We supply camera gear to TV studios, and they keep asking for a robotic arm that carries a camera and repeats a move exactly. I want our own: a six-axis arm on a trolley, 50 a year. Crews roll it in, plug it in and film, so it can't be bolted to the floor, and it mustn't tip in its hardest move. It goes through a 900 mm door and into a goods lift 2 m deep, with everything that belongs to it. Ten minutes' work before the door is fine. Keep the whole thing under 500 kg.

It carries 10 kg, camera and lens included, and must hold that all day with the mounting flange 1 m out from the axis it pans on. With the shot level, the lens has to get from 1.1 m (seated guest) to 1.8 m (standing). Pan at least 150 degrees each way, at 120 degrees a second. Passes get laid over each other, so a repeated move must land within 0.2 mm. The flange is ISO 9409-1-40-4-M6, because customers own mounts for it. Our camera sits on two 3/8-16 screws, 60 mm apart. Power is one 220 V, 16 A socket, 3,500 W.

Crew work right beside it. I don't want motor cables hanging outside, but the camera's own cables must be swappable without opening the arm. If the power fails, the arm stays where it is, and the crew can still free it by hand. If an axis overruns at full speed, nothing inside should tear. Aim for €45,000 in parts and assembly. How it's made, and by whom, is up to you.

# The design

### What the numbers ask of the arm

The flange must hold 10 kg at 1 m. I take links of 520 and 515 mm, 95 mm from wrist to flange, and a shoulder 25 mm ahead of the pan axis. Straight, that reaches 25 + 520 + 515 + 95 = 1,155 mm.

With the shot level, the flange points up and the lens lies 95 + 140 = 235 mm above the wrist. The shoulder axis is 480 (deck) + 25 (plate) + 440 = 945 mm above the floor.

- Lens at 1.1 m: forearm level, upper arm 14° below level, wrist bent 90°.
- Lens at 1.8 m: upper arm 70° above level, forearm 10° above, wrist bent 80°.

Both poses lie inside the joint ranges.

### The main choices

| Question | Options | Decision |
|---|---|---|
| Standing free | Ballast; wider trolley; removable outrigger | Outrigger |
| Reducers | Planetary; strain wave | Strain wave. 3 arcmin of planetary backlash is 1.0 mm at 1,155 mm, five times the target |
| Motor wiring | Loops outside; through hollow drives | Hollow drives on axes 1 to 4 |
| Wrist drive | Motor in line; motor beside it on a belt | Belt. In line, the motor ends 157 mm from the arm's middle; folded back, the cover's face is at 102 |
| Links | Milled from solid; sand cast | Cast. The upper arm alone would start as 707 × 198 × 212 mm, about 80 kg of billet |

### Not tipping over

The worst case is drive 2 at its 800 N m peak. With the push it gives at 945 mm height, I estimate 2,080 N m of tipping moment with the arm straight, and 2,260 with the elbow at 90°. Ballast up to the 500 kg limit, on feet as wide as an 800 mm trolley, resists only 500 × 9.81 × 0.4 = 1,960 N m.

So the arm's end stands on an outrigger with feet 1,600 mm apart, held by two M16 screws. It comes off for the door. Its tube is 80 × 60 × 4 mm. If all 4.1 kN of weight came on one foot, 510 mm out from the screw, the section through the screw holes would see 2,100 N m / 15,600 mm³ = 135 MPa, a little over half of S235's yield.

The weakest line of feet then holds about 2,300 N m (estimate).

### Torque, axis by axis

| Axis | Needs, N m | Rated / peak, N m | Motor × ratio |
|---|---|---|---|
| 1 pan | 50 kg m² (estimate) × 2.1 rad/s / 0.5 s = 210 | 250 / 600 | 4.9 × 120 |
| 2 shoulder | about 323 (estimate); payload alone, its centre 140 mm beyond the flange, 98 N × 1.27 m = 124 | 380 / 800 | 4.9 × 120 |
| 3 elbow | about 131 (estimate) | 135 / 330 | 2.4 × 100 |
| 4, 5 wrist | 98 N × 0.235 m, plus the wrist: about 25 | 34 / 74 | 0.66 × 80 |
| 6 flange | 11 with 10 kg sitting 110 mm off its axis | 11 / 30 | 0.34 × 50 |

At 3,000 rpm, 120:1 gives 150°/s.

Shoulder, elbow and wrist are forks. The reducer's crossed roller bearing carries the link at one cheek, and a ball bearing on a hollow trunnion at the other. At axes 1 and 2, twelve M6 class 12.9 screws on an 88 mm circle hold 12 × 13 kN × 0.15 × 0.044 m = 1,030 N m by friction, above the 800 N m peak. 

### Holding, freeing and overrunning

Each motor has a spring brake that 24 V opens. At the shoulder it holds 5 × 120 = 600 N m, at the elbow 2.5 × 100 = 250. Six buttons on the base free one axis each, but only while the other hand holds a seventh. They switch 24 V from a 1.2 Ah battery in the cabinet, which the controller charges; the controller's own 24 V would die with the socket.

Panning 150° each way leaves 60° of the circle for stops, and each polyurethane bar that absorbs the blow covers 65°. So the shoulder's pin pushes a loose steel dog against the bar, and the arm pans ±170°. Rubber bumpers stop axes 2 and 3, and a pin between buffers stops axis 5. Axes 4 and 6 have only the controller's limit; no cable runs inside axis 6.

### Cables that twist

The leads run inside nylon sleeves through the drives. Torsion cable rated at ±360° a metre needs length, so at axes 1 to 5 the leads have slack between their clamps: axis 1 gets 170° / 0.589 m = 289° a metre. The camera's bundle runs outside, in open snap clips on three covers and in two screwed P-clips, so it changes without taking a cover off.

### Materials and processes at 50 a year

| Pieces | Material | Process and what it asks |
|---|---|---|
| Base and five links | A356 | Sand cast; 1.5° draft on the links, 3 mm stock on machined faces |
| Motor housings, hubs, trunnions, turntable | 6061-T6 | Turned, drilled |
| Rotor shafts | C45 | Turned, bearing seats ground |
| Tool flange | 42CrMo4 | Turned; standard threads and pilot |
| Covers, caps, sleeves, clamps | PA12 | Sintered; no mould to pay off on 50 of each cover |
| Camera mount | 6061-T6 | Milled, anodised |
| Deck, frame, mounting plate | S235 | Laser cut or sawn; frame welded |
| Cabinet | DC01 | Laser cut, folded |
| Gasket, bumpers | EPDM, NR | Cut from sheet |

Reducers, motors, brakes, bearings, castors, the battery and the controller are bought.

### Assembly and service

Each drive except axis 5's is built on its reducer and then slid into its link. Work goes up from the trolley: base, shoulder, upper arm, elbow, forearm, wrist, camera. The harness is drawn through as the joints close, and clamped with each joint at mid-range. Most motor plugs lie under covers; drive 1's are behind the base's panel. Changing drive 2 or 3 means parting the arm at that joint, which I accept for a narrow arm.

### Check against the brief

The model that follows has none of the changes that are still asked for here, and all of them hold up its release.

| Target | Verdict |
|---|---|
| 10 kg, flange 1 m out, all day | To be tested: on estimated masses it holds at 1,155 mm, but the elbow has only 3% in hand, so weigh the first arm |
| Lens 1.1 to 1.8 m | Met |
| Pan 150° each way, 120°/s | Met: 170°, 150°/s |
| 0.2 mm repeat | To be tested |
| 900 mm door | Met with the outrigger off and the arm turned along the trolley: 685 mm, or 781 with castors swung out. The ten minutes are to be tested |
| 2 m lift | Met: trolley 1,500 mm, outrigger 1,710 |
| Under 500 kg | Met: 421 kg (estimate) |
| No tipping | Missed at drive 2's full peak, to be tested below it. About 220 N m is left with the arm straight and 40 with the elbow at 90°; folded further, the controller must limit acceleration. Drive 2 needs a torque cap, to be worked out, that leaves a real margin in every pose and slows some moves; switches must keep the drives off unless the outrigger is on and all four feet are down, and how they sense a loaded foot is to be worked out too. No cap limits an emergency stop, where the shorted motor's drag adds to the brake's 600 N m, so that is to be tested for tipping too |
| Crew right beside it | Missed: shoulder and elbow together swing the flange at 2.62 × 1.13 + 3.14 × 0.61 = 4.9 m/s, the pan adds to that, and nothing slows it near people. Scanners must, through a controller with safety-rated limits on speed and contact force, as a slow arm can still crush; fast passes need a clear floor, and safe speed, force and distance are to be worked out |
| ISO flange, camera screws | Met |
| 220 V, 3,500 W | To be tested: the motors' ratings add up to 4,250 W, so moves must be planned for it |
| No motor cables outside | Missed on the trolley: the arm hides them, but the trunk cable from base to cabinet, which feeds the motors, is exposed behind the base and hangs under the deck. It needs a closed duct all the way, whose shape and fixing are to be worked out |
| Camera cables swappable | Met |
| Stays put without power | Missed if the wrist belt snaps: axis 5's brake is on its motor side, so the camera drops. It must move to the reducer's input, beside a second encoder that shuts it when the belt goes; how both are mounted there, under a deeper cover, is to be worked out. With the belt whole, every axis holds |
| Freed by hand after a power failure | Met for the brakes: with the socket dead, the battery opens them. All six together take 3 A, so it lasts 1.2 Ah / 3 A = 24 minutes, or about half that at so quick a drain, and an axis is freed in seconds. Change it every three years. Moving the arm is to be tested: straight out, it weighs 323 N m / 1.13 m = 286 N at the flange, the drives' drag comes on top, and it sinks once freed, so a second person must hold it before the buttons are pressed |
| Overrun at full speed | Missed at axis 4, which has no hard stop to save its cables. It needs one between elbow and forearm, which costs it some travel; its shape, the buffers that take the blow and the travel that is left are to be worked out. Axes 1 to 5 are then to be tested; check the reducer after any such hit |
| €45,000 | Not costed: quotes for the parts and the hours of assembly must be added up before release. Castings, sintered covers, stock reducers and a bought controller serve it; the scanners and the controller's safety rating work against it |

The tightest cable is drive 6's own: 120° / 0.338 m = 355° a metre, against 360. The harness needs a life test.

design.py (build123d, millimetres) builds the pieces and their assembly, and ends with product, the parts list, where each made piece names the folder of its shop programs. Its other words: bodies: what moves as one, the first standing still; joins: how the copies of a body hold; joints: a tree, each at 0 in the pose drawn; couples: gears, screws, belts and cables; cables: drawn only; order: each copy with the way it comes from, and how far; show: about six seconds of the product at work; beside: lies by the product; yearly: how many are made in a year; spec: the ratings, loads, sizes and flows of such a product; drives: what moves each axis; tools: tool points with their payload; unit: two parts of one bought reducer or screw. Part 1 of 5:

FILE: design.py
"""Six-axis camera arm, 10 kg payload, on its trolley."""

import math
from bisect import bisect
from collections import defaultdict, namedtuple
from functools import cache
from itertools import accumulate

from build123d import *


# ---------------------------------------------------------------- Axes and pose
DECK_TOP = 480  # deck above the floor
PLATE_T = 25  # mounting plate
SHOULDER_X, SHOULDER_Z = 25, 440  # axis 2 from axis 1 and from the mounting face
UPPER_ARM_L = 520  # axis 2 to axis 3
ELBOW_OFFSET = 45  # axis 3 to axis 4
FOREARM_L = 515  # axis 3 to the wrist centre, along axis 4
FLANGE_L = 95  # wrist centre to the tool flange
LEAN, FOLD, BEND = 39, 124, 61  # upper arm back from upright, forearm from straight, wrist up from straight
RANGE_2, RANGE_3, RANGE_5 = (-90, 135), (-65, 140), (-120, 120)  # from upright, from straight and from straight

# Frames of the links: x runs along each arm link, y along its hinge
BASE = Pos(0, 0, DECK_TOP + PLATE_T)
UPPER_ARM = BASE * Pos(SHOULDER_X, 0, SHOULDER_Z) * Rot(0, -90 - LEAN, 0)
ELBOW = UPPER_ARM * Pos(UPPER_ARM_L, 0, 0) * Rot(0, FOLD, 0)
FOREARM = ELBOW * Pos(0, 0, ELBOW_OFFSET)
WRIST = FOREARM * Pos(FOREARM_L, 0, 0) * Rot(0, -BEND, 0)
TOOL = WRIST * Pos(FLANGE_L, 0, 0) * Rot(0, 90, 0)  # z out of the flange, x toward the lens

# ---------------------------------------------------------------- Skins
# A skin runs on past the face where it is cut off. Rows: place along the link, its two edges, half its width, and how full the section is (2 round, 6 nearly square).
# near: the half widths of the near side, where they differ
Skin = namedtuple("Skin", "rows wall start end upright near", defaults=(0, 0, False, None))
SHOULDER_R, ELBOW_R, WRIST_R = 102, 88, 56
SHOULDER_SKIN = Skin(((190, -124, 124, 124, 2), (276, -124, 124, 124, 2), (298, -108, 122, 124, 2.3), (325, -80, 118, 126, 2.8), (350, -68, 118, 139, 3.6),
                      (380, -72, 122, 147, 4.8), (410, -76, 126, 147, 5.8), (SHOULDER_Z + SHOULDER_R, -77, 127, 147, 6)),
                     8, end=SHOULDER_R, upright=True)
UPPER_ARM_SKIN = Skin(((0, -84, 90, 85, 6), (60, -70, 94, 85, 6), (130, -54, 88, 84, 5.5), (195, -46, 86, 84, 4.8), (235, -47, 87, 96, 3.8), (270, -51, 90, 118, 3.4),
                       (310, -56, 95, 129, 4.2), (355, -62, 98, 130, 5.4), (420, -73, 97, 130, 6), (485, -86, 91, 130, 6), (UPPER_ARM_L + ELBOW_R, -ELBOW_R, ELBOW_R, 130, 6)), 6, end=ELBOW_R)
ELBOW_SKIN = Skin(((-84, -40, 101, 70, 4), (30, -44, 103, 70, 4), (75, -32, 104, 70, 4), (120, -17, 105, 69, 3.6), (180, -15, 105, 66, 3), (220, -15, 105, 61, 2.2), (240, -15, 105, 60, 2), (280, -15, 105, 60, 2)), 5, start=74)
FOREARM_SKIN = Skin(((190, -60, 60, 60, 2), (235, -60, 60, 60, 2), (255, -60, 60, 60, 2.1), (282, -60, 60, 66, 2.7), (310, -59, 59, 77, 3.8), (345, -59, 59, 80, 5.5), (430, -57, 57, 80, 6),
                     (FOREARM_L + WRIST_R, -WRIST_R, WRIST_R, 80, 6)), 5, end=WRIST_R,
                    near=(60, 60, 60, 69, 93, 104, 105, 105))  # the belt's side is the deeper one
WRIST_SKIN = Skin(((-52, -52, 52, 52, 5), (18, -51, 51, 52, 5), (40, -45, 45, 47, 3.2), (56, -42, 42, 42, 2), (90, -42, 42, 42, 2)), 5, start=52)
DRAFT = 1.5  # degrees, from the parting of a casting

STOCK, PRINT = 3, 5  # on the machined faces of a casting, and how far a core stands out of them

# ---------------------------------------------------------------- Screws and holes
PITCH = {2.5: 0.45, 3: 0.5, 4: 0.7, 5: 0.8, 6: 1, 8: 1.25, 12: 1.75, 16: 2}
CLEARANCE = {2.5: 2.9, 3: 3.4, 4: 4.5, 5: 5.5, 6: 6.6, 8: 9, 12: 13.5, 16: 17.5}
CAP_HEAD = {2.5: (4.5, 2), 3: (5.5, 2.5), 4: (7, 3), 5: (8.5, 4), 6: (10, 5), 8: (13, 6), 12: (18, 10), 16: (24, 14)}  # ISO 4762: across, key
DRILL_POINT = 118
LEAD_IN = 0.6  # chamfer on seats and spigots
PLAY = 0.05  # off a spigot that slips into its seat
PIN_TIGHT = 0.02  # a hole that holds a pin is reamed this much under it, and twice as much over 16
CLINCH_HOLE, STUD_HOLE, INSERT_HOLE = 6.4, 5, 4  # for M5 clinch nuts and studs, and M3 heat-set inserts
DOWEL_L = {3: 12, 4: 16, 5: 20, 6: 20}  # a joint that carries torque has one dowel, as thick as its screws
DIAMOND_LAND, DIAMOND_PLAY = 0.2, 0.02  # beside a pilot it is a diamond pin: its head's two lands, as a part of its diameter, and what they are under it
GAUGE = 6  # the pin that sets an axis to zero lies in two notches, or in two holes, when they are in line
# face: the plane of the mouth, z out of the metal; kind: "drill", "tap" or "ream"; sink: a counterbore's diameter and depth
Holes = namedtuple("Holes", "face points kind d depth sink", defaults=(None,))
# A round seat in a casting. cored: the hole that the core leaves; fit: H7, with a lead-in
Seat = namedtuple("Seat", "face d depth cored fit", defaults=(False,))
Notch = namedtuple("Notch", "face r angle long")  # for the gauge pin, in the rim of a face


def circle(pcd, count, start=0, at=(0, 0)):
    """Points evenly spaced on a bolt circle."""
    return [(at[0] + pcd / 2 * math.cos(a), at[1] + pcd / 2 * math.sin(a)) for a in (math.radians(start + 360 * k / count) for k in range(count))]


def corners(w, h, at=(0, 0)):
    return [(at[0] + i * w / 2, at[1] + j * h / 2) for i, j in ((1, 1), (-1, 1), (-1, -1), (1, -1))]


def level(z, way=1):
    """A face that looks up, or with way = -1 down."""
    return Plane((0, 0, z), (1, 0, 0), (0, 0, way))


def end_face(x, way=1, z=0):
    """A face that looks along a link."""
    return Plane((x, 0, z), (0, 1, 0), (way, 0, 0))


NEAR, FAR = -1, 1


def flank(side, y, x=0, z=0):
    """A face on the near or the far side of a link."""
    return Plane((x, side * y, z), (1, 0, 0), (0, side, 0))


def land(x, z, lean, along):
    """A face across a link that leans from looking up toward +x. Its middle lies along that slope from (x, z)."""
    turn = math.radians(lean)
    return Plane((x + along * math.cos(turn), 0, z - along * math.sin(turn)), (0, 1, 0), (math.sin(turn), 0, math.cos(turn)))


def on_flank(side, points):
    """A link's (x, z) points as that flank has them."""
    return [(x, -side * z) for x, z in points]


def tapped_through(face, points, m, wall):
    return Holes(face, points, "tap", m, wall + 2.5 * PITCH[m])


def turned_by(angle, points):
    return [tuple(Vector(point).rotate(Axis.Z, angle))[:2] for point in points]


def dowel_hole(screws, pcd, depth, tight=False, angle=180):
    """The hole for the dowel that goes with a ring of screws."""
    return Holes(screws.face, circle(pcd, 1, angle), "ream", math.floor(screws.d) - PIN_TIGHT * tight, depth + 1)


# ---------------------------------------------------------------- Drives
# Strain wave units: the flange seats on z = 0, the output face lies at z = top, the motor's face at z = -depth
Reducer = namedtuple("Reducer", "size ratio od flange pcd n m body depth top out_d out_pcd out_n out_m dowel_pcd bore in_d in_pcd in_m")
REDUCER_40 = Reducer(40, 120, 175, 14, 158, 12, 6, 140, 40, 30, 118, 88, 12, 6, 88, 46, 64, 55, 4)
REDUCER_32 = Reducer(32, 100, 147, 11, 132, 12, 5, 115, 32.5, 25, 97, 72, 12, 5, 72, 36, 54, 45, 4)
REDUCER_20 = Reducer(20, 80, 95, 8, 84, 12, 3, 74, 25.5, 19, 62, 46, 8, 4, 46, 21, 34, 27.5, 3)
REDUCER_17 = Reducer(17, 50, 84, 7, 74, 12, 3, 64, 28.5, 20, 54, 40, 12, 3, 31, 19, 32, 25.5, 3)
PILOT = 3  # how deep an output enters the piece that it turns
Bearing = namedtuple("Bearing", "name bore od width grams tight")  # tight: the interference of a ring that is pressed
B6801, B6804, B6807 = Bearing(6801, 12, 21, 5, 6, 0.01), Bearing(6804, 20, 32, 7, 18, 0.01), Bearing(6807, 35, 47, 7, 30, 0.02)
B6809, B6812, B6814 = Bearing(6809, 45, 58, 7, 40, 0.02), Bearing(6812, 60, 78, 10, 105, 0.02), Bearing(6814, 70, 90, 10, 135, 0.02)
Circlip = namedtuple("Circlip", "thick groove slot wide lug hole gap grams")
CIRCLIPS, CIRCLIP_EDGE, CIRCLIP_LUG_W = {70: Circlip(2.5, 67, 2.65, 6.6, 8.1, 3, 7.7, 22), 60: Circlip(2, 57, 2.15, 5.8, 7.4, 2.5, 6.3, 13)}, 3, 6  # DIN 471, by the shaft; edge: the shaft beyond the groove, short to clear the leads, as the clip carries no thrust
B6702, B6705, B6707 = Bearing(6702, 15, 21, 4, 3.5, 0), Bearing(6705, 25, 32, 4, 7, 0), Bearing(6707, 35, 44, 5, 15, 0)

# Leads, across: P power, earth and brake, F feedback, each with its axis; E earths the shoulder
LEADS = {"P1": 6.5, "P2": 6.5, "P3": 5.5, "P4": 4.5, "P5": 4.5, "P6": 4.5, **{f"F{axis}": 4 for axis in range(1, 7)}, "E": 4}
SQUEEZE = 0.3  # what a clamp or a slot takes off a lead
COMB_W, COMB_RIB, COMB_BACK, COMB_EAR = 8, 1, 2.5, (8, 3)  # a harness clamp: along the leads, between and over them; its ears, long and thick


class Comb(namedtuple("Comb", "name leads reach gap", defaults=(COMB_RIB,))):  # reach: from the axis of the joint; gap: between its leads
    span = property(lambda c: sum(LEADS[lead] + c.gap for lead in c.leads) - c.gap + 2 * COMB_RIB)
    lanes = property(lambda c: {lead: COMB_RIB + end - c.gap - (LEADS[lead] + c.span) / 2 for lead, end in zip(c.leads, accumulate(LEADS[lead] + c.gap for lead in c.leads))})
    screws = property(lambda c: [(0, way * (c.span + COMB_EAR[0]) / 2) for way in (-1, 1)])

    def holes(self, angle):
        """Its screws, where it stands at that angle from the axis."""
        return turned_by(angle, [(self.reach, y) for _, y in self.screws])


# On a cap, a clamp or fairlead stands inside the seat of the support bearing, through which it is put in and screwed down
LARGE_COMB = Comb("Large", ("F3", "P3", "F5", "P5", "P6", "F6", "P4", "F4", "P2", "F2", "E"), 0)
MEDIUM_COMB, SMALL_COMB = Comb("Medium", LARGE_COMB.leads[:8], 29), Comb("Small", LARGE_COMB.leads[2:8], 26)
SHOULDER_COMB, ELBOW_COMB, WRIST_COMB = Comb("Shoulder", ("E", "F2", "P2"), 40), Comb("Elbow", ("F3", "P3"), 36, 12), Comb("Wrist", ("F6", "P6"), 36, 12)
# On drive 2's cap and on the elbow's hub, a fairlead keeps a row of leads off the metal and lets them turn and slide. sill, high: under its window, and the window
Fairlead = namedtuple("Fairlead", "comb sill high")
MEDIUM_FAIRLEAD, SMALL_FAIRLEAD = Fairlead(MEDIUM_COMB, 0, 6.5), Fairlead(SMALL_COMB, 4, 7)
FAIRLEAD_WALL, FAIRLEAD_R, FAIRLEAD_IN = 2, 1.5, 1.5  # round the window; its corners and edges; its ends, inside the row's span
# Connectors: the socket's back is at the origin, its plug comes from +y. lug: the side of the ear that it is screwed down by
Plug = namedtuple("Plug", "name wide long high lug")
BIG_PLUG, SMALL_PLUG, FEEDBACK_PLUG = Plug("Large motor", 24, 38, 15, -1), Plug("Small motor", 16, 26, 11, -1), Plug("Feedback", 13, 20, 7, 1)
BOARD_PLUG, BUS_PLUG = Plug("Board", 13, 6, 4.2, 0), Plug("Bus", 41, 9, 9, 0)
EAR, EAR_AT = (8, 2), 12  # across and thick; from the socket's back
PAIR_GAP, CAP_PAIR = 1, (9, -17)  # from the middle of a drive's two sockets to their sides; on a cap, to their sides and to their backs


def socket_pair(power, pair):
    return [(p, (p.lug * (pair[0] + p.wide / 2), pair[1])) for p in (power, FEEDBACK_PLUG)]


def ear_of(p, at=(0, 0)):
    return at[0] + p.lug * (p.wide + EAR[0]) / 2, at[1] + EAR_AT


# Motors: z runs from the reducer's back toward the encoder
SPIGOT, INPUT_END, ROTOR_Z, STACK_Z, WINDING = 2, 5, 7, 9, 5
STANDOFF, RING_T, SHAFT_FLAT = 8, 5, 0.6
SENSOR_H, SENSOR_GAP = 0.9, 0.5  # the pole ring is set at this gap with a feeler
TRACK_64, TRACK_32 = 61.1, 30.6  # across a ring's outer row of 64 or 32 pole pairs, 1.5 mm a pole
FLOAT = 0.3  # behind the rear bearing's outer ring, which slides in its seat
CAP_WALL, CAP_ROOM, CAP_SKIRT, CAP_BOSS = 2, 12.5, 3, 6  # the encoder's cap: its room is measured from the brake's back, which its skirt overlaps
SPOUT_Y, SPOUT_Z = 4.5, 5  # where a drive's own two leads leave the cap
INSERT_BOSS = (8, 6.5)  # across and deep, under a cap's top
CAP_FLAT = 150  # drive 6 fills its seat, so its leads leave through the cap's end, and turn back along a flat at this angle
# The rear end of a motor. Angles of the stator's leads, the earth screw and the cap's screws; the cap's bore, its height, how far its spout stands out
# (0: the leads leave through its end; None: it carries the sockets itself), the bearing for the cable sleeve and the clamp for the leads that pass through
Rear = namedtuple("Rear", "lead earth screws bore high spout guide comb")


class Motor(namedtuple("Motor", "reducer od stack gap slots rotor_bore case tie_pcd tie_m hollow bearing brake_d brake_l brake_pcd brake_m lead_d track plug rear setback", defaults=(0,))):
    rotor_z = property(lambda m: ROTOR_Z + m.setback)  # setback: a rotor too small to take the shaft's screws sits behind their heads
    stack_z = property(lambda m: STACK_Z + m.setback)
    poles = property(lambda m: m.slots * 5 // 6)  # the larger motors have more of them, as their yokes are no thicker
    rotor_end = property(lambda m: m.rotor_z + m.stack + 4)
    heads = property(lambda m: ROTOR_Z if m.setback else m.rotor_end)  # the shaft's shoulder, under its screws
    wall = property(lambda m: m.rotor_end + 5)  # inside of the housing's back
    back = property(lambda m: m.wall + m.bearing.width + 2)
    brake_back = property(lambda m: m.back + m.brake_l)
    tail = property(lambda m: m.brake_back + STANDOFF - SENSOR_H - SENSOR_GAP)
    cap_top = property(lambda m: m.brake_back + m.rear.high)
    ring_d = property(lambda m: round(m.track + 3.5))
    board_x = property(lambda m: m.track / 2 - 2.6)  # puts the sensor over both rows
    ties = property(lambda m: circle(m.tie_pcd, 6, 30))
    brake_screws = property(lambda m: circle(m.brake_pcd, 3, 60))
    earth = property(lambda m: circle(m.brake_pcd, 1, m.rear.earth))
    lead = property(lambda m: circle(min(m.od - 5, m.brake_d - 3) - m.lead_d, 1, m.rear.lead)[0])  # where the stator's leads come out
    cap_screws = property(lambda m: [circle(m.brake_pcd + 1, 1, angle)[0] for angle in m.rear.screws])
    comb_screws = property(lambda m: m.rear.comb.holes(180) if m.rear.comb else [])
    wires = property(lambda m: (m.board_x + ENCODER_WIRES[0], ENCODER_WIRES[1]))  # where the feedback lead is soldered on


MOTOR_115 = Motor(REDUCER_40, 115, 30, 86, 24, 72, 139, 127, 5, 38, B6809, 110, 18, 100, 4, 7, TRACK_64, BIG_PLUG, Rear(5, 35, (-45, 90, 225), 110.4, 14.5, 5, B6707, MEDIUM_COMB))
MOTOR_90 = Motor(REDUCER_32, 90, 23, 67, 24, 54, 114, 102, 4, 28, B6807, 88, 16, 78, 4, 6, TRACK_64, SMALL_PLUG, Rear(6.5, 42, (-42, 90, 240), 88.4, 14.5, 5, B6705, SMALL_COMB))
MOTOR_60 = Motor(REDUCER_20, 60, 14, 44, 12, 35, 73, 67, 3, 17, B6804, 58, 15, 50, 3, 4, TRACK_32, SMALL_PLUG, Rear(215, 245, (90, 270), 58.4, 17.5, None, B6702, None))
MOTOR_50 = Motor(REDUCER_17, 50, 10, 36, 12, 17, 63, 57, 3, 6, B6801, 50, 14, 42, 3, 4, TRACK_32, SMALL_PLUG, Rear(-80, 110, (140, 250), 58.4, 14.5, 0, None, None), 3.5)
Tube = namedtuple("Tube", "d bore motor")
TUBE_36, TUBE_26, TUBE_15 = Tube(36, 32, MOTOR_115), Tube(26, 22, MOTOR_90), Tube(15, 12.4, MOTOR_60)  # cable sleeves
SLEEVE_RIM, SLEEVE_FLANGE_T, PRINT_PLAY = 10, 2, 0.2
ENCODER_BOARD, BOARD_T = ((-3, -20), (7, -20), (15, -8), (15, 8), (7, 20), (-3, 20)), 1.6  # from the angle sensor
ENCODER_SCREWS, ENCODER_WIRES, WIRE_JOG = [(5, 14), (5, -14)], (11.5, -SPOUT_Y), 3.5  # jog: from the board's pads to the hole under a socket

# ---------------------------------------------------------------- Forks
# Half widths: link (the hub between the cheeks), gap, pad (where hub and trunnion seat) and seam. sockets: the angle toward which the driven link's leads plug in on the trunnion;
# backs: from the axis to the sockets; comb: the clamp on the trunnion that holds those leads ahead of them
Fork = namedtuple("Fork", "link gap pad seam near far dish bearing gauge plug sockets backs comb stop", defaults=(None,))
Cheek = namedtuple("Cheek", "bore pcd count m flange flange_t face")  # what is screwed into it, and the face of its cover
Gauge = namedtuple("Gauge", "r at zero deep")  # the gauge pin's circle and its angle on the fork; the link's angle at zero, and the depth of its hole
# The wrist's hard stop: a hardened pin through trunnion and cheek runs in a groove of the link, between two buffers. span: how far the link turns on its fork; at: the pin's angle
Stop = namedtuple("Stop", "r pin long deep span at")
OVERRUN = 3  # degrees from the controller's limit to the buffer
FORK_2 = Fork(92, 95, 107, 128, Cheek(126, 141, 12, 6, 154, 13, 145), Cheek(92, 141, 6, 6, 154, 13, 145), 104, B6814, Gauge(64, 180, -90, 13), BIG_PLUG, 90, 24, SHOULDER_COMB._replace(reach=-38))
FORK_3 = Fork(80, 83, 94, 106, Cheek(104, 118, 12, 5, 130, 10, 128), Cheek(80, 118, 6, 5, 130, 10, 128), 84, B6812, Gauge(53, 120, 0, 13), SMALL_PLUG, 180, 43, ELBOW_COMB)
FORK_5 = Fork(44, 46, 52, 64, Cheek(REDUCER_20.body, REDUCER_20.pcd, REDUCER_20.n, REDUCER_20.m, REDUCER_20.od, REDUCER_20.flange, 102), Cheek(60, 80, 4, 3, 90, 7, 78), None, B6809,
              Gauge(38, 0, 0, 10), SMALL_PLUG, 180, 49, WRIST_COMB, Stop(38, 8, 20, 5.5, RANGE_5, 180))
# The hard stops of axes 2 and 3 are rubber bumpers, bonded to lands in the forks; each takes the loaded arm at full speed. Ribs back the walls that meet there
BUMPER, RIB_T, RIB_PITCH = (100, 40, 20), 6, 24  # across the link, along the land, thick, 70 Shore A
CHEEK_WALL, HUB_WEB = 8, 10
COVER_WALL, COVER_GRIP = 2.5, 3
CAST_BOSS_FLARE = 0.5  # in a casting, the boss of a cover's screw narrows toward the wall, so that its root stays light
Fixing = namedtuple("Fixing", "m screws spine")  # a cover's screws and its middle line, as (x, z) on the link
SHOULDER_COVER = Fixing(4, [*(circle(166, 1, a, (SHOULDER_X, SHOULDER_Z))[0] for a in (0, 60, 120, 180)), (SHOULDER_X - 52, 366), (SHOULDER_X + 52, 366)], ((SHOULDER_X, SHOULDER_Z), (SHOULDER_X, 400)))
ELBOW_COVER = Fixing(4, [*(circle(150, 1, a, (UPPER_ARM_L, 0))[0] for a in (-60, 0, 60)), (430, -62), (430, 84), (330, -43), (330, 80)], ((UPPER_ARM_L, 0), (320, 18)))
WRIST_COVER = Fixing(3, [(x, z) for x in (350, 420, 490) for z in (-48, 48)], ((FOREARM_L, 0), (320, 0)))

BUNDLE_D, CLIP_WALL = 16, 2.5  # the camera's cables snap into clips on the far covers
SHOULDER_CLIPS, ELBOW_CLIPS, WRIST_CLIPS = [(SHOULDER_X, 410, 90)], [(370, 30, 0)], [(450, -10, 0)]  # (x, z, heading)

# ---------------------------------------------------------------- Base
BASE_H, BASE_D, BASE_WALL = 247, (256, 248), 9  # across at foot and top
FOOT_W, FOOT_T, FOOT_R, FOOT_BOLTS, FOOT_BLEND = 250, 20, 16, 220, 8
FOOT_POCKET = (164, 12, 3)  # where the box's floor lies on the foot, the two are cored out: wide, the floor that is left, its fillet
BOX_X, BOX_W, BOX_TOP, BOX_R = -208, 184, 238, 12  # connector box
PANEL_W, PANEL_H, PANEL_T, PANEL_Z, PANEL_R = 160, 196, 6, 126, 8
GASKET_T, GASKET_SEATED = 1.5, 1.25
WINDOW_W, WINDOW_H, WINDOW_R = 124, 164, 12  # behind the panel
SEAT_1, WELL_D, SEAT_WALL = 210, 232, 15  # reducer 1 sits in a well
# Hard stop of axis 1: past 171 degrees the shoulder's pin takes a dog along the well, which squeezes a polyurethane bar against a block.
# The bar takes the loaded arm at full speed in 25 degrees; the dog's wings keep it down
STOP_CIRCLE, STOP_PIN, STOP_PIN_SEAT = 213, (16, 40), 26
STOP_TRACK = (REDUCER_40.od / 2 + 2, WELL_D / 2 - 0.5)  # inner and outer radius of dog and blocks
DOG_H, DOG_BODY, DOG_WINGS, WING_T = 22, 15, 60, 5  # body and wings: degrees to each side
STOP_TOOTH = (99, 14, 38)  # inner radius, thick, high
STOP_PAD, STOP_PAD_END = (20, 15), 80  # wide and high; the angle at which it meets its block
STOP_BLOCK, STOP_DOWEL, STOP_SCREWS = (12, 15), (8, 20), 8  # degrees to each side, and high; across and long; degrees to each side
STOP_BLOCKS = [way * (STOP_PAD_END + STOP_BLOCK[0]) for way in (-1, 1)]
STOP_BLOCK_HOLES = Holes(level(STOP_BLOCK[1]), [circle(sum(STOP_TRACK), 1, way * STOP_SCREWS)[0] for way in (-1, 1)], "drill", CLEARANCE[6], STOP_BLOCK[1] + 1, (11, 6.5))
STOP_BLOCK_DOWEL = Holes(level(STOP_BLOCK[1]), circle(sum(STOP_TRACK), 1), "ream", STOP_DOWEL[0] - PIN_TIGHT, STOP_BLOCK[1] + 1)
# A web hangs from the well's floor and faces the window. It carries the harness clamp and drive 1's sockets
WEB_FACE, WEB_W, WEB_T, WEB_FOOT, WEB_R = end_face(-92, -1), 130, 8, 92, 10
WEB_CLAMP, WEB_SOCKETS, DRIVE_1_TURN = (-23, -135), (30.5, -95), 90  # as that face has them; the drive's own leads leave to the far side
WEB_HOLES = tapped_through(WEB_FACE, [(at[0] + x, at[1] + y) for at, turn, points in ((WEB_CLAMP, 90, LARGE_COMB.screws), (WEB_SOCKETS, 180, [ear_of(*s) for s in socket_pair(BIG_PLUG, (PAIR_GAP, 0))]))
                                      for x, y in turned_by(turn, points)], 3, WEB_T)
FOOT_DOWELS = [(85, -110), (-85, 110)]
PANEL_SCREWS = [(y, z) for y in (-72, 72) for z in (-84, 0, 84)]
BASE_TOP_SEATS = [Seat(level(BASE_H), WELL_D, BASE_H - SEAT_1, WELL_D - 2 * STOCK), Seat(level(SEAT_1), REDUCER_40.body, SEAT_WALL + 1, REDUCER_40.body - 2 * STOCK, True)]
BASE_REDUCER_HOLES = tapped_through(level(SEAT_1), circle(REDUCER_40.pcd, REDUCER_40.n, 15), REDUCER_40.m, SEAT_WALL)
BASE_STOP_HOLES = tapped_through(level(SEAT_1), [point for angle in STOP_BLOCKS for point in turned_by(angle, STOP_BLOCK_HOLES.points)], 6, SEAT_WALL)
BASE_STOP_DOWELS = Holes(level(SEAT_1), [point for angle in STOP_BLOCKS for point in turned_by(angle, STOP_BLOCK_DOWEL.points)], "ream", STOP_DOWEL[0], SEAT_WALL + 1)
BASE_NOTCH = Notch(level(BASE_H), BASE_D[1] / 2, -90, 12)
BASE_PORT = tapped_through(level(BOX_TOP), [(-160, 0)], 12, BASE_WALL)  # for a purge air fitting; a screw closes it
BASE_BOLT_HOLES = Holes(level(FOOT_T + 2), corners(FOOT_BOLTS, FOOT_BOLTS), "drill", 14, FOOT_T + 3, (26, 4))
BASE_DOWEL_HOLE = Holes(level(0, -1), [(x, -y) for x, y in FOOT_DOWELS[:1]], "ream", 10, 12)
BASE_SLOT_L = 12  # the second dowel lies in a slot that points at the first, and only clocks the base
BASE_PANEL_HOLES = tapped_through(end_face(BOX_X, -1, PANEL_Z), PANEL_SCREWS, 4, BASE_WALL)

# ---------------------------------------------------------------- Shoulder
SHOULDER_FOOT, SHOULDER_FLOOR = BASE_H + 2, 14
# The saddle's floor falls away behind and in front, so that the arm can stoop onto the two bumpers; from the toe it runs out over the base's rim
SADDLE_Z, SADDLE_X, SADDLE_FALL, SADDLE_TOE, SADDLE_HOLE = 300, (-57, 59), (15, 40), 255, 104
SADDLE_LANDS = [land(SADDLE_X[0], SADDLE_Z, -SADDLE_FALL[0], -22), land(SADDLE_X[1], SADDLE_Z, SADDLE_FALL[1], 46)]
SADDLE_RIBS = (76, 35)  # three under each land: from the axis, and apart
STAND_D, STAND_H, STAND_T, STAND_SINK = 100, 12, 5, (6.5, 4)  # carries two harness clamps over the turntable's screws, under the saddle's hole
STAND_CLAMPS = [(MEDIUM_COMB._replace(reach=35), -90), (SHOULDER_COMB, 90)]
TURNTABLE_D, TURNTABLE_T, TURNTABLE_SPIGOT, TURNTABLE_PCD = 196, 10, 150, 180
SHOULDER_FOOT_SEAT = Seat(level(SHOULDER_FOOT, -1), TURNTABLE_SPIGOT, SHOULDER_FLOOR + 1, TURNTABLE_SPIGOT - 2 * STOCK, True)
SHOULDER_FOOT_HOLES = tapped_through(level(SHOULDER_FOOT, -1), circle(TURNTABLE_PCD, 12, 15), 6, SHOULDER_FLOOR)
SHOULDER_FOOT_DOWEL = dowel_hole(SHOULDER_FOOT_HOLES, TURNTABLE_PCD, SHOULDER_FLOOR)
SHOULDER_STOP_HOLE = Holes(level(SHOULDER_FOOT, -1), circle(STOP_CIRCLE, 1, 180), "ream", STOP_PIN[0] - PIN_TIGHT, STOP_PIN_SEAT + 1)
SHOULDER_NOTCH = Notch(level(SHOULDER_FOOT, -1), BASE_D[1] / 2, 90, 16)
SHOULDER_EARTH = circle(132, 1, 60)  # on the far cheek


def cheek(fork, side):
    return fork.near if side == NEAR else fork.far


def cheek_seats(fork, side, x, z):
    """The way in, the pad and the bore in a cheek."""
    c = cheek(fork, side)
    return [Seat(flank(side, fork.seam, x, z), c.flange + 3, fork.seam - fork.pad - STOCK, c.flange - 2 * STOCK),
            Seat(flank(side, fork.pad + STOCK, x, z), c.flange + 3, STOCK, c.bore - 2 * STOCK),
            Seat(flank(side, fork.pad, x, z), c.bore, fork.pad - fork.gap + 1, c.bore - 2 * STOCK, True)]


def buffer_angles(stop):
    """Where the stop's groove begins and ends."""
    more = OVERRUN + math.degrees((stop.pin + 0.5) / stop.r)
    return stop.at - stop.span[1] - more, stop.at - stop.span[0] + more


def cheek_holes(fork, side, x, z):
    c = cheek(fork, side)
    return tapped_through(flank(side, fork.pad, x, z), circle(c.pcd, c.count, 180 / c.count), c.m, fork.pad - fork.gap)


def hub_dowel(fork, x, z):
    return dowel_hole(cheek_holes(fork, NEAR, x, z), fork.near.pcd, fork.pad - fork.gap)


def pin_holes(fork, x, z):
    """For the gauge pin, and the stop pin if there is one, in the far cheek."""
    stop, pad, deep = fork.stop, flank(FAR, fork.pad, x, z), fork.pad - fork.gap + 1
    holes = {"gauge pin": Holes(pad, circle(2 * fork.gauge.r, 1, fork.gauge.at), "ream", GAUGE, deep)}
    if stop:
        holes["stop pin"] = Holes(pad, circle(2 * stop.r, 1, stop.at), "ream", stop.pin - PIN_TIGHT, deep)
    return holes


def gauge_hole(fork):
    """Where the gauge pin enters the link."""
    gauge = fork.gauge
    return Holes(flank(FAR, fork.link), circle(2 * gauge.r, 1, gauge.at - gauge.zero), "ream", GAUGE, gauge.deep)


def socket_ears(fork):
    """The screws of the driven link's two sockets, on the far cheek."""
    return turned_by(fork.sockets - 90, [ear_of(*socket) for socket in socket_pair(fork.plug, (PAIR_GAP, fork.backs))])


SHOULDER_EARTH_HOLE = tapped_through(flank(FAR, FORK_2.pad, SHOULDER_X, SHOULDER_Z), SHOULDER_EARTH, 5, FORK_2.pad - FORK_2.gap)


def cover_holes(fork, side, fixing):
    return Holes(flank(side, fork.seam), on_flank(side, fixing.screws), "tap", fixing.m, 2.7 * fixing.m)


def hub_seats(fork, reducer, side):
    """In a link's hub: the reducer's recess and bore on the near side, the support bearing's seat on the far one."""
    if side == FAR:
        return [Seat(flank(FAR, fork.link), fork.bearing.od, HUB_FAR_WALL + 1, fork.bearing.od - 2 * STOCK, True)]
    return [Seat(flank(NEAR, fork.link), reducer.od + 4, reducer.top, reducer.od + 4 - 2 * STOCK),
            Seat(flank(NEAR, fork.link - reducer.top), reducer.body, reducer.flange + 2, reducer.body - 2 * STOCK, True)]


def hub_holes(fork, reducer):
    return tapped_through(flank(NEAR, fork.link - reducer.top), circle(reducer.pcd, reducer.n, 180 / reducer.n), reducer.m, reducer.flange + 1)


# ---------------------------------------------------------------- Upper arm and elbow block
HUB_2_D, HUB_3_D, HUB_FAR_WALL = 198, 166, 12
CROTCH_3, CROTCH_5 = 390, 433  # where the forks begin
CROTCH_LANDS = [land(CROTCH_3, 0, 90, -70), land(CROTCH_3, -39, 150, 21)]  # for the elbow's bumpers: on the crotch's wall, and on its bevelled front edge
UPPER_ARM_RIBS, ELBOW_RIBS = [(158, 4), (135, 40)], [(150, 5), (76, 70)]  # pairs inside, where the bumpers strike: (x, the ribs' edge) in front and behind
CROTCH_RIB = (60, 28)  # its z, and how deep
# Halfway between axes 2 and 3, a bar with round edges crosses the upper arm under the far cover, and carries the arm's one harness clamp
ARM_BAR, ARM_BAR_W, ARM_BAR_T = flank(FAR, 45, 280, 20), 20, 6
ARM_BAR_HOLES = tapped_through(ARM_BAR, MEDIUM_COMB.screws, 3, ARM_BAR_T)
# The arm is lifted by a DIN 580 eye in the elbow block, which is over its centre of mass with the upper arm upright and the forearm level; a set screw closes the thread
EYE_X, EYE_SEAT_Z, EYE_D, EYE_BOSS = 38, 101, 30, 22
EYE_FLAT, EYE_RUN_OUT = 40, 10  # the flat under its collar: to each side, and the radius at its ends
EYE_HOLE = tapped_through(level(EYE_SEAT_Z), [(EYE_X, 0)], 12, EYE_BOSS)
ROLL_SEAM, SEAT_4, NOSE_BORE = 236, 213, 110  # the seam of axis 4, its reducer's seat and the recess round it
NOSE = end_face(ROLL_SEAM - 1, 1, ELBOW_OFFSET)
NOSE_SEATS = [Seat(NOSE, NOSE_BORE, ROLL_SEAM - 1 - SEAT_4, NOSE_BORE - 2 * STOCK), Seat(end_face(SEAT_4, 1, ELBOW_OFFSET), REDUCER_20.body, 11, REDUCER_20.body - 2 * STOCK, True)]
NOSE_HOLES = tapped_through(end_face(SEAT_4, 1, ELBOW_OFFSET), circle(REDUCER_20.pcd, REDUCER_20.n, 15), REDUCER_20.m, 10)
NOSE_NOTCH = Notch(NOSE, 60, 0, 8)
LID = flank(FAR, 70, 126, ELBOW_OFFSET)  # over the plugs of drive 4
LID_D, LID_T, LID_HOLE, LID_PCD = 80, 2, 54, 67
LID_HOLES = tapped_through(LID, circle(LID_PCD, 4, 45), 5, 10)

# ---------------------------------------------------------------- Forearm and wrist
ROLL_HUB_D, ROLL_HUB_T, ROLL_HUB_SPIGOT, ROLL_HUB_PCD, FOREARM_BACK_WALL = 108, 6, 72, 100, 11
FOREARM_BACK = end_face(ROLL_SEAM + 1, -1)
FOREARM_BACK_SEAT = Seat(FOREARM_BACK, ROLL_HUB_SPIGOT, FOREARM_BACK_WALL + 1, ROLL_HUB_SPIGOT - 2 * STOCK, True)
FOREARM_BACK_HOLES = tapped_through(FOREARM_BACK, circle(ROLL_HUB_PCD, 8, 22.5), 4, FOREARM_BACK_WALL)
FOREARM_BACK_DOWEL, FOREARM_NOTCH = dowel_hole(FOREARM_BACK_HOLES, ROLL_HUB_PCD, FOREARM_BACK_WALL), NOSE_NOTCH._replace(face=FOREARM_BACK)
CROTCH_HOLE = 56  # the driver's way to the screws of reducer 4
CLIP_LUG, CLIP_LUG_AT, HARNESS_D = (14, 10), (310, -37), 11  # wide and thick; a clip on it holds the four leads from axis 4
CLIP_LUG_HOLE = tapped_through(flank(FAR, CLIP_LUG[1] / 2, *CLIP_LUG_AT), [(0, 0)], 5, CLIP_LUG[1])
SHELF, SHELF_Y = (12, 54), 58  # a rib in the far cheek, for the sockets of drive 6: wide and long; its top
SHELF_HOLES = Holes(flank(FAR, SHELF_Y, FOREARM_L), socket_ears(FORK_5), "tap", 3, 7.5)
BELT_PITCH, BELT_TEETH, PULLEY_TEETH, BELT_W = 3, 140, 48, 6  # HTD 3M
BELT_CENTRES = (BELT_TEETH - PULLEY_TEETH) * BELT_PITCH / 2
PITCH_R = PULLEY_TEETH * BELT_PITCH / (2 * math.pi)
TIP_R, GROOVE_W, GROOVE_DEEP = PITCH_R - 0.38, 2, 1.28
MOTOR_5_X = FOREARM_L - BELT_CENTRES
PULLEY_W, PULLEY_HUB, PULLEY_BORE, PULLEY_RECESS, PULLEY_PILOT, PULLEY_WEB = 9, 6, 10, 4.5, 2, 3.5
TEETH_Z = REDUCER_20.flange + REDUCER_20.depth + INPUT_END - PULLEY_PILOT  # where both pulleys' teeth begin, out from the near pad
PULLEY_Z = TEETH_Z - PULLEY_HUB
KEY = (3, 8, 1.8)  # DIN 6885 A: across, long, deep in the shaft
MOTOR_PLATE, MOTOR_NOSE, NOSE_LIP = (104, 78, 7, 10), (32, PULLEY_Z - 1), 1.5  # long, wide, thick, corner; its nose, across and long, has the bearing next to the pulley
NOSE_BEARING = MOTOR_NOSE[1] - NOSE_LIP
MOTOR_PLATE_SCREWS, BELT_TAKE_UP = corners(86, 56), 3
MOTOR_PAD = (MOTOR_PLATE[0] + BELT_TAKE_UP + 1, MOTOR_PLATE[1] + 4, MOTOR_PLATE[3])
MOTOR_WEB = 9
MOTOR_5_SEAT = Seat(flank(NEAR, FORK_5.pad, MOTOR_5_X), MOTOR_60.case + 5, MOTOR_WEB + 1, MOTOR_60.case + 5 - 2 * STOCK)
MOTOR_5_HOLES = tapped_through(flank(NEAR, FORK_5.pad, MOTOR_5_X), MOTOR_PLATE_SCREWS, 4, MOTOR_WEB)
TOOL_FLANGE_T = 10
SEAT_6 = FLANGE_L - TOOL_FLANGE_T - REDUCER_17.top
WRIST_NOSE_SEAT = Seat(end_face(SEAT_6), REDUCER_17.body, 14, REDUCER_17.body - 2 * STOCK, True)
WRIST_NOSE_HOLES = Holes(end_face(SEAT_6), circle(REDUCER_17.pcd, REDUCER_17.n, 180 / REDUCER_17.n), "tap", REDUCER_17.m, 7)
WRIST_NOTCH = Notch(end_face(SEAT_6), REDUCER_17.od / 2, 0, 8)  # its gauge sits on the tool flange's dowel
WRIST_WEB, WRIST_FAR_WALL, WRIST_LIP = 4, 10, 54  # the lip's bore: it keeps the support bearing from walking in
WRIST_FLOOR = FORK_5.link - PILOT - WRIST_WEB  # the near wall's inside, as far back as the seat of the screw heads, so that drive 6 is 5 clear of it
WRIST_RIB_W, WRIST_RIB_Z = 10, 38  # a rib from flank to flank feeds the near wall as the casting freezes: wide, and its edge from the axis
WRIST_NEAR_SEAT = Seat(flank(NEAR, FORK_5.link), REDUCER_20.out_d, PILOT, 0, True)
WRIST_FAR_SEATS = [Seat(flank(FAR, FORK_5.link), B6809.od, B6809.width + FLOAT, WRIST_LIP - 2 * STOCK, True), Seat(flank(FAR, FORK_5.link), WRIST_LIP, WRIST_FAR_WALL + 1, WRIST_LIP - 2 * STOCK),
                   Seat(flank(FAR, STOCK - WRIST_FLOOR), WRIST_LIP, STOCK, 0)]
WRIST_OUTPUT_HOLES = Holes(flank(NEAR, FORK_5.link - PILOT), circle(REDUCER_20.out_pcd, REDUCER_20.out_n), "drill", CLEARANCE[4], WRIST_WEB + STOCK)
WRIST_DOWEL = dowel_hole(WRIST_OUTPUT_HOLES, REDUCER_20.dowel_pcd, WRIST_WEB + STOCK, True, -180 / REDUCER_20.out_n)


# ---------------------------------------------------------------- Tool flange (ISO 9409-1-40-4-M6) and camera mount
FLANGE_D, FLANGE_RECESS, FLANGE_PCD, FLANGE_RIM = 50, 25, 40, 6
FLANGE_TAPS = tapped_through(level(0), circle(FLANGE_PCD, 4, 45), 6, TOOL_FLANGE_T)
FLANGE_DOWEL = Holes(level(0), circle(FLANGE_PCD, 1), "ream", 6, 6)
FLANGE_SCREW_HOLES = Holes(level(0), [point for angle in (75, 105, 165) for way in (1, -1) for point in circle(REDUCER_17.out_pcd, 1, way * angle)], "drill", CLEARANCE[3], TOOL_FLANGE_T + 1,
                           (6, 4))  # the output's threads that the standard's own holes leave free
FLANGE_CLOCKING = dowel_hole(FLANGE_SCREW_HOLES, REDUCER_17.dowel_pcd, TOOL_FLANGE_T, True)
BRACKET_X, BRACKET_W, BRACKET_TOP, BRACKET_R = (-135, 35), 70, 12, 12
CLAMP_X, CLAMP_L, CLAMP_FLOOR, CLAMP_TOP = -87, 90, 24, 32
DOVETAIL_W, DOVETAIL_ANGLE, JAW_GAP, LAND = 50, 60, 0.5, 1
HEEL_H, HEEL_PROUD = 2, 0.3  # the jaw meets the slide first, then rocks onto its heel and squeezes
SLIDE_X, SLIDE_W, SLIDE_NECK, CAMERA_Z = (-175, -32), 64, 34, 41
BRACKET_SEAT = Seat(level(-PILOT, -1), FLANGE_D, PILOT, 0, True)
BRACKET_DOWEL = Holes(level(0, -1), FLANGE_DOWEL.points, "ream", 6 - PIN_TIGHT, 6.5)
BRACKET_SCREW_HOLES = Holes(level(BRACKET_TOP), FLANGE_TAPS.points, "drill", CLEARANCE[6], BRACKET_TOP + 1, (11, 6.5))
BRACKET_TAPS = tapped_through(level(BRACKET_TOP), corners(70, 24, (CLAMP_X, 0)), 5, BRACKET_TOP + PILOT)
BRACKET_CLIP_HOLE = tapped_through(level(BRACKET_TOP), [(CLAMP_X, 28)], 5, BRACKET_TOP + PILOT)
CLAMP_SCREW_HOLES = Holes(level(CLAMP_FLOOR), BRACKET_TAPS.points, "drill", CLEARANCE[5], CLAMP_FLOOR - BRACKET_TOP + 1, (9.5, 6))
JAW_SCREWS = [(CLAMP_X - 20, 18), (CLAMP_X + 20, 18)]

CLAMP_TAPS = Holes(flank(NEAR, DOVETAIL_W / 2 - JAW_GAP), JAW_SCREWS, "tap", 5, 12)
JAW_HOLES = Holes(flank(NEAR, BRACKET_W / 2), JAW_SCREWS, "drill", CLEARANCE[5], 11)
CAMERA_SCREW_D, CAMERA_SCREW_PITCH = 9.525, 25.4 / 16  # 3/8-16
SLIDE_SCREW_HOLES = Holes(level(CLAMP_FLOOR, -1), [(-150, 0), (-90, 0)], "drill", 10, CAMERA_Z - CLAMP_FLOOR + 1, (17, 9))
SLIDE_CATCH_HOLES = Holes(level(CLAMP_FLOOR, -1), [(-168, 0), (-37.5, 0)], "tap", 4, 10)  # the screws' heads keep a loose slide from running out either way
CAMERA_X, CAMERA_W, CAMERA_H, LENS_Z, LENS_L = (-281, -53), 86, 139, 140, 238
BAYONET_D, BAYONET_LUG_D, BAYONET_L, BAYONET_PIN = 42, 48, 8, 28  # B4 lens mount: spigot, across its lugs, long, locating pin above the axis
CAMERA_PLUGS = [(0, 163), (-18, 136)]  # (y, z) on its back

# ---------------------------------------------------------------- Trolley
DECK_W, DECK_L, DECK_R, DECK_CENTRE = 685, 1500, 45, (-87.5, 518)
DECK_T = 25  # with the outrigger, its weight holds the peak torque of the straight arm in every direction
SKIRT_H, SKIRT_T, SKIRT_GAP = 45 - DECK_T, 2, 1
LEG_W, RAIL_H, TUBE_WALL, TUBE_R = 60, 30, 3, 5
LEGS = (580, 1395)  # between their middles
TOP_RAILS = 260  # between their middles, under the mounting plate
CASTOR_D, CASTOR_H, CASTOR_TRAIL, FOOT_D = 125, 155, 38, 80
CASTOR_IN = 150  # from the leg: the wheel swings on a radius of 100.5, clear of the foot
FOOT_PLATE, FOOT_PLATE_Z = (90, CASTOR_IN + 95, 15, 8), CASTOR_H + 4  # wide, long, thick, corner; the feet lift the wheels off the floor
FOOT_PLATE_Y = FOOT_PLATE[1] / 2 - 40  # its middle, in from the leg
FOOT_TOP = FOOT_PLATE_Z + FOOT_PLATE[2] + 12
FOOT_THREAD = tapped_through(level(FOOT_PLATE[2]), [(0, 0)], 16, FOOT_PLATE[2])
CASTOR_TAPS = tapped_through(level(FOOT_PLATE[2]), corners(60, 80, (0, CASTOR_IN)), 8, FOOT_PLATE[2])
# The arm's end stands on an outrigger, screwed under its two foot plates; it comes off to pass a door
OUTRIGGER_L, OUTRIGGER_H, OUTRIGGER_WALL, OUTRIGGER_R, OUTRIGGER_FEET, FOOT_PAD = 1700, 80, 4, 7, 1600, (80, 44, 4)
OUTRIGGER_HOLES = [Holes(flank(side, OUTRIGGER_H / 2), [(0, way * span / 2) for way in (-1, 1)], "drill", d, OUTRIGGER_WALL + 1)
                   for side, span, d in ((FAR, LEGS[0], CLEARANCE[16]), (NEAR, LEGS[0], 25), (FAR, OUTRIGGER_FEET, CLEARANCE[16]), (NEAR, OUTRIGGER_FEET, CLEARANCE[16]))]
PLATE_W, PLATE_L, PLATE_R, PLATE_EDGE = 345, 390, 35, 2.5
PLATE_BOLTS = corners(296, 330)
PLATE_HOLES = Holes(level(0), PLATE_BOLTS, "drill", CLEARANCE[12], PLATE_T + 1)
PLATE_TAPS = tapped_through(level(0), BASE_BOLT_HOLES.points, 12, PLATE_T)
PLATE_DOWELS = Holes(level(0), FOOT_DOWELS, "ream", 10 - PIN_TIGHT, 10)
PLATE_DRIFTS = Holes(level(0), FOOT_DOWELS, "drill", 6.6, PLATE_T + 1)  # to drive the dowels out
CABINET_Y, CABINET_H, HOOD_T, END_T, END_IN, END_FLANGE, BEND_R = (250, 1218), 185, 1.5, 2, 15, 30, 2
END_W, END_H = DECK_W - 2 * HOOD_T, CABINET_H - HOOD_T - BEND_R
END_FOOT_SCREWS, END_SIDE_SCREWS, END_SCREW_IN, END_NOTCH = (-280, 0, 280), (40, 150), 20, 6
FOOT_HOLE, HOOD_HOLE = 7, 6  # for M6 and M5, with room for the bends' scatter
FRONT_EARTH, BACK_EARTH, HOOD_EARTH = (240, 120), (-290, 100), (166, 100)  # studs: along the sheet, high
DECK_EARTHS = [((152.5, 560), -90), ((152.5, 610), 180), ((152.5, 660), 0), ((202.5, 740), 90)]  # and the way of each lead: to front, controller, hood and back
LUG_T, LUG_REACH, LUG_D = 1.7, 15.75, 4.8  # ring terminal M5: palm, hole to end, barrel
TOOTHED_T = 0.6  # DIN 6797 A M5, pressed flat
HOOD_SLOT, HOOD_SLOTS = (85, 22), corners(555, 650)
FRONT_WINDOW = (-245, 105, 150, 120, 10)  # middle from the cabinet's, wide, high, corner
PENDANT_GLAND, STOP_BUTTON, MAINS_GLAND = (300, 30), (-240, 120), (-240, 45)
MAIN_SWITCH, SWITCH_SCREWS, SWITCH_HOLE = (-170, 125), corners(48, 48), 12  # on the cabinet's back
SWITCH_PLATE, SWITCH_BODY, SWITCH_SINK = (64, 6), (58, 48), 4  # square and thick; its screws' heads in the plate
GLAND_HOLE, BUTTON_HOLE, BOARD_HOLE = 16.5, 22.5, 2.7
VENT, VENTS = (8, 110), [(x, 95) for x in range(-120, 241, 20)]
CONTROLLER_AT, CONTROLLER_SIZE = (-140, 665), (440, 450, 177)  # 19 inch case, 4 units
CONTROLLER_SCREWS = corners(466, 380)
SUPPLY_AT, SUPPLY_SIZE = (-268, -75), (82, 160, 38)
SUPPLY_SCREWS = [(0, -87), (0, 87)]
BATTERY_AT, BATTERY_SIZE = (-300, 1050), (110, 160, 70)  # for the release buttons; it has the camera supply's screws
TRUNK_D, GROMMET_HOLE, GROMMETS = 22, (90, 62, 14), [(-385, -30, 90), (-210, 338, 0)]  # the arm's cable passes with its plugs on; (x, y, heading)
DECK_TAPS = [tapped_through(level(0), PLATE_BOLTS, 12, DECK_T),
             Holes(level(0), [(CONTROLLER_AT[0] + x, CONTROLLER_AT[1] + y) for x, y in CONTROLLER_SCREWS], "tap", 6, 10),
             Holes(level(0), [(DECK_CENTRE[0] + x, y) for x in END_FOOT_SCREWS for y in (CABINET_Y[0] + END_IN + END_SCREW_IN, CABINET_Y[1] - END_IN - END_SCREW_IN)], "tap", 6, 10),
             Holes(level(0), [at for at, _ in DECK_EARTHS], "tap", 5, 10),
             Holes(level(0), [(at[0] + x, at[1] + y) for at in (SUPPLY_AT, BATTERY_AT) for x, y in SUPPLY_SCREWS], "tap", 4, 10)]

# ---------------------------------------------------------------- Connector panel, seen from outside: (y, z) from its middle
CONNECTOR_Z, CONNECTOR_CUTOUT, CONNECTOR_SCREWS = -26, (66, 36), corners(83, 32)  # a size 10 B heavy-duty housing
PANEL_EARTHS = [(-45, -62), (45, -62)]  # inside: from the connector, and on to the shoulder
RELEASE_BUTTONS, RELEASE_HOLE = [*((-50 + 20 * k, 52) for k in range(6)), (0, -71)], 12.2  # one for each brake, and for the other hand one that enables them
GUARD_D, GUARD_H, GUARD_WALL = 19, 10, 1.5  # each button lies 5 deep in a cup
BASE_BOARD, BASE_BOARD_Z, BASE_BOARD_SCREWS, BASE_BOARD_LIFT = (112, 60), 46, corners(102, 50), 30
BOARD_SOCKETS, BUS_SOCKET = [(-37.5 + 15 * k, -26) for k in range(6)], (0, 22)
CELL_HOLDER, CELL_HOLDER_PEGS = (-4, 4), [(2.75, 6), (49.25, -6)]  # a Keystone 2460 for one AA cell: its plus pin, and its two fixing holes from there
PANEL_TAPS = [tapped_through(level(PANEL_T), [(x, y + CONNECTOR_Z) for x, y in CONNECTOR_SCREWS], 4, PANEL_T),
              tapped_through(level(PANEL_T), [(x, y + BASE_BOARD_Z) for x, y in BASE_BOARD_SCREWS], 2.5, PANEL_T),
              tapped_through(level(PANEL_T), PANEL_EARTHS, 5, PANEL_T)]


# ================================================================ Sculpted bodies
def section(x, z0, z1, far, near, n, slope):
    """The outline across a link at x. Both halves lean in from the parting, y = 0, by slope."""
    mid, depth, edges = (z0 + z1) / 2, (z1 - z0) / 2, []
    turns = [k * math.pi / 400 for k in range(401)]
    rise = [abs(math.sin(t)) ** (2 / n) if 0 < k < 400 else 0 for k, t in enumerate(turns)]
    for side in (far, -near):
        lean = min(slope * abs(side), 0.6 * depth) * min(n - 2, 1)
        fine = [Vector(x, side * r, mid + (depth - lean * r) * math.copysign(abs(math.cos(t)) ** (2 / n), math.cos(t))) for t, r in zip(turns, rise)]
        run = [0, *accumulate((b - a).length for a, b in zip(fine, fine[1:]))]
        spots = [(bisect(run, s := run[-1] * k / 14) - 1, s) for k in range(1, 14)]
        points = [fine[0], *(fine[i] + (fine[i + 1] - fine[i]) * ((s - run[i]) / (run[i + 1] - run[i])) for i, s in spots), fine[-1]]
        ways = [Vector(0, way * side, -lean).normalized() * (run[-1] / 14) for way in (1, -1)]
        edges.append(Edge.make_spline(points, ways, parameters=list(range(15)), scale=False))
    return Wire(edges)


def round_end(row, radius):
    """Rows that close a link like a puck about its hinge."""
    x, z0, z1, *halves, n = row
    mid, depth, rows = (z0 + z1) / 2, (z1 - z0) / 2, []
    for f in (0.12, 0.2, 0.3, 0.4, 0.5, 0.6, 0.7, 0.8, 0.87, 0.93, 0.97, 0.99, 1):
        c = math.sqrt(1 - f * f)
        rows.append((x + radius * (1 - c), mid - depth * f, mid + depth * f, *(half * (1 - c**n) ** (1 / n) for half in halves), n - (n - 2) * 0.62 * c**1.5))
    return rows


def even(rows):
    """Rows at even steps, on curves that pass through the given ones and never overshoot them."""
    steps = [math.hypot(b[0] - a[0], max(abs(v - u) for u, v in zip(a[1:5], b[1:5]))) for a, b in zip(rows, rows[1:])]
    rates = [[(v - u) / h for u, v in zip(a, b)] for a, b, h in zip(rows, rows[1:], steps)]
    slopes = [rates[0], *([2 * p * q / (p + q) if p * q > 0 else 0 for p, q in zip(a, b)] for a, b in zip(rates, rates[1:])), rates[-1]]
    out, count = [], min(max(round(sum(steps) / 14), 20), 40)
    for i in range(count):
        s, k = i * sum(steps) / (count - 1), 0
        while k < len(steps) - 1 and s > steps[k]:
            s, k = s - steps[k], k + 1
        t, h = s / steps[k], steps[k]
        out.append([(1 + 2 * t) * (1 - t) ** 2 * a + t * (1 - t) ** 2 * h * p + t * t * (3 - 2 * t) * b + t * t * (t - 1) * h * q
                    for a, b, p, q in zip(rows[k], rows[k + 1], slopes[k], slopes[k + 1])])
    return out


@cache
def sculpted(skin, wall=0):
    """A link's outer body, or with wall the room inside it."""
    rows = [(*row[:4], skin.near[k] if skin.near else row[3], row[4]) for k, row in enumerate(skin.rows)]
    beside = [(rows[max(k - 1, 0)], rows[min(k + 1, len(rows) - 1)]) for k in range(len(rows))]
    rows = [(r[0], *(r[i] + way * wall * math.hypot(1, (b[i] - a[i]) / (b[0] - a[0])) for i, way in ((1, 1), (2, -1), (3, -1), (4, -1))), r[5]) for r, (a, b) in zip(rows, beside)]
    if skin.start:
        rows = round_end((rows[0][0] + wall, *rows[0][1:]), skin.start - wall) + rows[1:]
    if skin.end:
        rows = rows[:-1] + round_end((rows[-1][0] - wall, *rows[-1][1:]), wall - skin.end)[::-1]
    plane = Plane((0, 0, 0), (0, 0, 1), (1, 0, 0)) if skin.upright else Plane.XY
    return Solid.make_loft([plane * section(*row, math.tan(math.radians(DRAFT))) for row in even(rows)])


# ================================================================ Plain features
def slab(x0, x1, y0, y1, z0, z1):
    return Solid.make_box(x1 - x0, y1 - y0, z1 - z0, Plane((x0, y0, z0)))


def rod(face, d, z0, z1, at=(0, 0), d1=None):
    """A cylinder, or with d1 a cone, that stands on a face."""
    plane = Plane(face.from_local_coords((*at, z0)), face.x_dir, face.z_dir)
    return Solid.make_cone(d / 2, d1 / 2, z1 - z0, plane) if d1 else Solid.make_cylinder(d / 2, z1 - z0, plane)


def spun(profile):
    """The solid of an (r, z) outline turned about z."""
    return Solid.revolve(Face(Wire.make_polygon([(r, 0, z) for r, z in profile])), 360, Axis.Z)


def tapered(face, w, h, r, z0, z1, at=(0, 0), slope=0.02):
    """A block with round corners that narrows by its draft from z0 to z1."""
    with BuildPart(mode=Mode.PRIVATE) as block:
        for z, less in ((z0, 0), (z1, slope * abs(z1 - z0))):
            with BuildSketch(Plane(face.from_local_coords((*at, z)), face.x_dir, face.z_dir)):
                RectangleRounded(w - 2 * less, h - 2 * less, r)
        loft(ruled=True)
    return block.part.solid()


def drilled_depth(holes):
    """How far the drill's full diameter goes."""
    return holes.depth + {"drill": 0, "ream": 0.5, "tap": 3 * PITCH.get(holes.d, 0)}[holes.kind]


def drill_size(holes):
    return round({"drill": holes.d, "ream": round(holes.d) - 0.2, "tap": holes.d - PITCH.get(holes.d, 0)}[holes.kind], 2)


def drill(*patterns):
    """Cuts hole patterns, with their drills' points, in the part being built."""
    for holes in patterns:
        r, deep = drill_size(holes) / 2, drilled_depth(holes)
        mouth = [(holes.sink[0] / 2, 0), (holes.sink[0] / 2, -holes.sink[1]), (holes.d / 2, -holes.sink[1])] if holes.sink else [(holes.d / 2, 0)]
        pilot = [] if holes.kind == "drill" else [(r, -holes.depth), (r, -deep)]
        hole = spun([(0, 0), *mouth, (holes.d / 2, -holes.depth), *pilot, (0, -deep - r / math.tan(math.radians(DRILL_POINT / 2)))])
        add([holes.face.location * Pos(*point) * hole for point in holes.points], mode=Mode.SUBTRACT)


def bore(*seats):
    """Cuts round seats in the part being built."""
    for seat in seats:
        r = seat.d / 2
        mouth = [(r + LEAD_IN, 0.2), (r + LEAD_IN, 0), (r, -LEAD_IN)] if seat.fit else [(r, 0.2)]
        add(seat.face.location * spun([(0, 0.2), *mouth, (r, -seat.depth), (0, -seat.depth)]), mode=Mode.SUBTRACT)


def face_off(face, d=1500):
    """Takes away the stock over a face of the part being built."""
    add(rod(face, d, 0, 2 * STOCK), mode=Mode.SUBTRACT)


def drafted_end(face, half, stock=STOCK - 1):
    """Ends the part being built over a face that stands across the parting, with draft to both sides."""
    for side in (NEAR, FAR):
        split(bisect_by=Plane(face.origin + face.z_dir * (stock + 0.02 * half), z_dir=face.z_dir + Vector(0, 0.02 * side, 0)), keep=Keep.BOTTOM)


def stop_groove(fork):
    """Cuts the groove of the hard stop in the link being built."""
    stop, (first, last) = fork.stop, buffer_angles(fork.stop)
    with BuildSketch(flank(FAR, fork.link)) as groove:
        SlotArc(Edge.make_circle(stop.r, start_angle=first, end_angle=last), stop.pin + 1)
    extrude(groove.sketch, -stop.deep, mode=Mode.SUBTRACT)


def gauge_notch(notch):
    with BuildSketch(notch.face) as slot:
        with PolarLocations(notch.r + GAUGE / 2, 1, notch.angle):
            SlotCenterToCenter(GAUGE, GAUGE)
    extrude(slot.sketch, -notch.long, mode=Mode.SUBTRACT)


def sector(inner, outer, first, last, z0, z1):
    """A piece of a ring about z, between two angles."""
    return Solid.revolve(Face(Wire.make_polygon([(inner, 0, z0), (outer, 0, z0), (outer, 0, z1), (inner, 0, z1)])), last - first, Axis.Z).rotate(Axis.Z, first)


def cross_ribs(ribs):
    """A pair of ribs across the inside of a link's front wall, and a pair across its back wall."""
    return [slab(x - RIB_T / 2, x + RIB_T / 2, -140, 140, *sorted((edge, way * 140))) for (middle, edge), way in zip(ribs, (-1, 1)) for x in (middle - RIB_PITCH / 2, middle + RIB_PITCH / 2)]


def fork_gap(x0, x1, half, r):
    """The room between two cheeks, with fillets at the crotch."""
    with BuildPart(mode=Mode.PRIVATE) as gap:
        add(slab(x0, x1, -half, half, -130, 130))
        fillet(gap.edges().filter_by(Axis.Z).group_by(Axis.X)[0], r)
    return gap.part.solid()


def screw_bosses(side, screws, spine, d, y0, y1, flare=2):
    """Bosses for a cover's screws, each run out into the wall: away from the spine, the line down the cover's middle. flare: how many times as wide they get."""
    line, bosses = Edge.make_line(*spine), []
    for screw in screws:
        out = Vector(screw) - line.closest_points(Vertex(*screw, 0))[0]
        way = math.degrees(math.atan2(-side * out.Y, out.X))
        boss = Face(Wire([Edge.make_three_point_arc((0, d / 2), (-d / 2, 0), (0, -d / 2)), *Wire.make_polygon([(0, -d / 2), (20, -flare * d / 2), (20, flare * d / 2), (0, d / 2)], close=False).edges()]))
        bosses.append(flank(side, y0, *screw).location * Rot(0, 0, way) * Solid.extrude(boss, (0, 0, y1 - y0)))
    return bosses
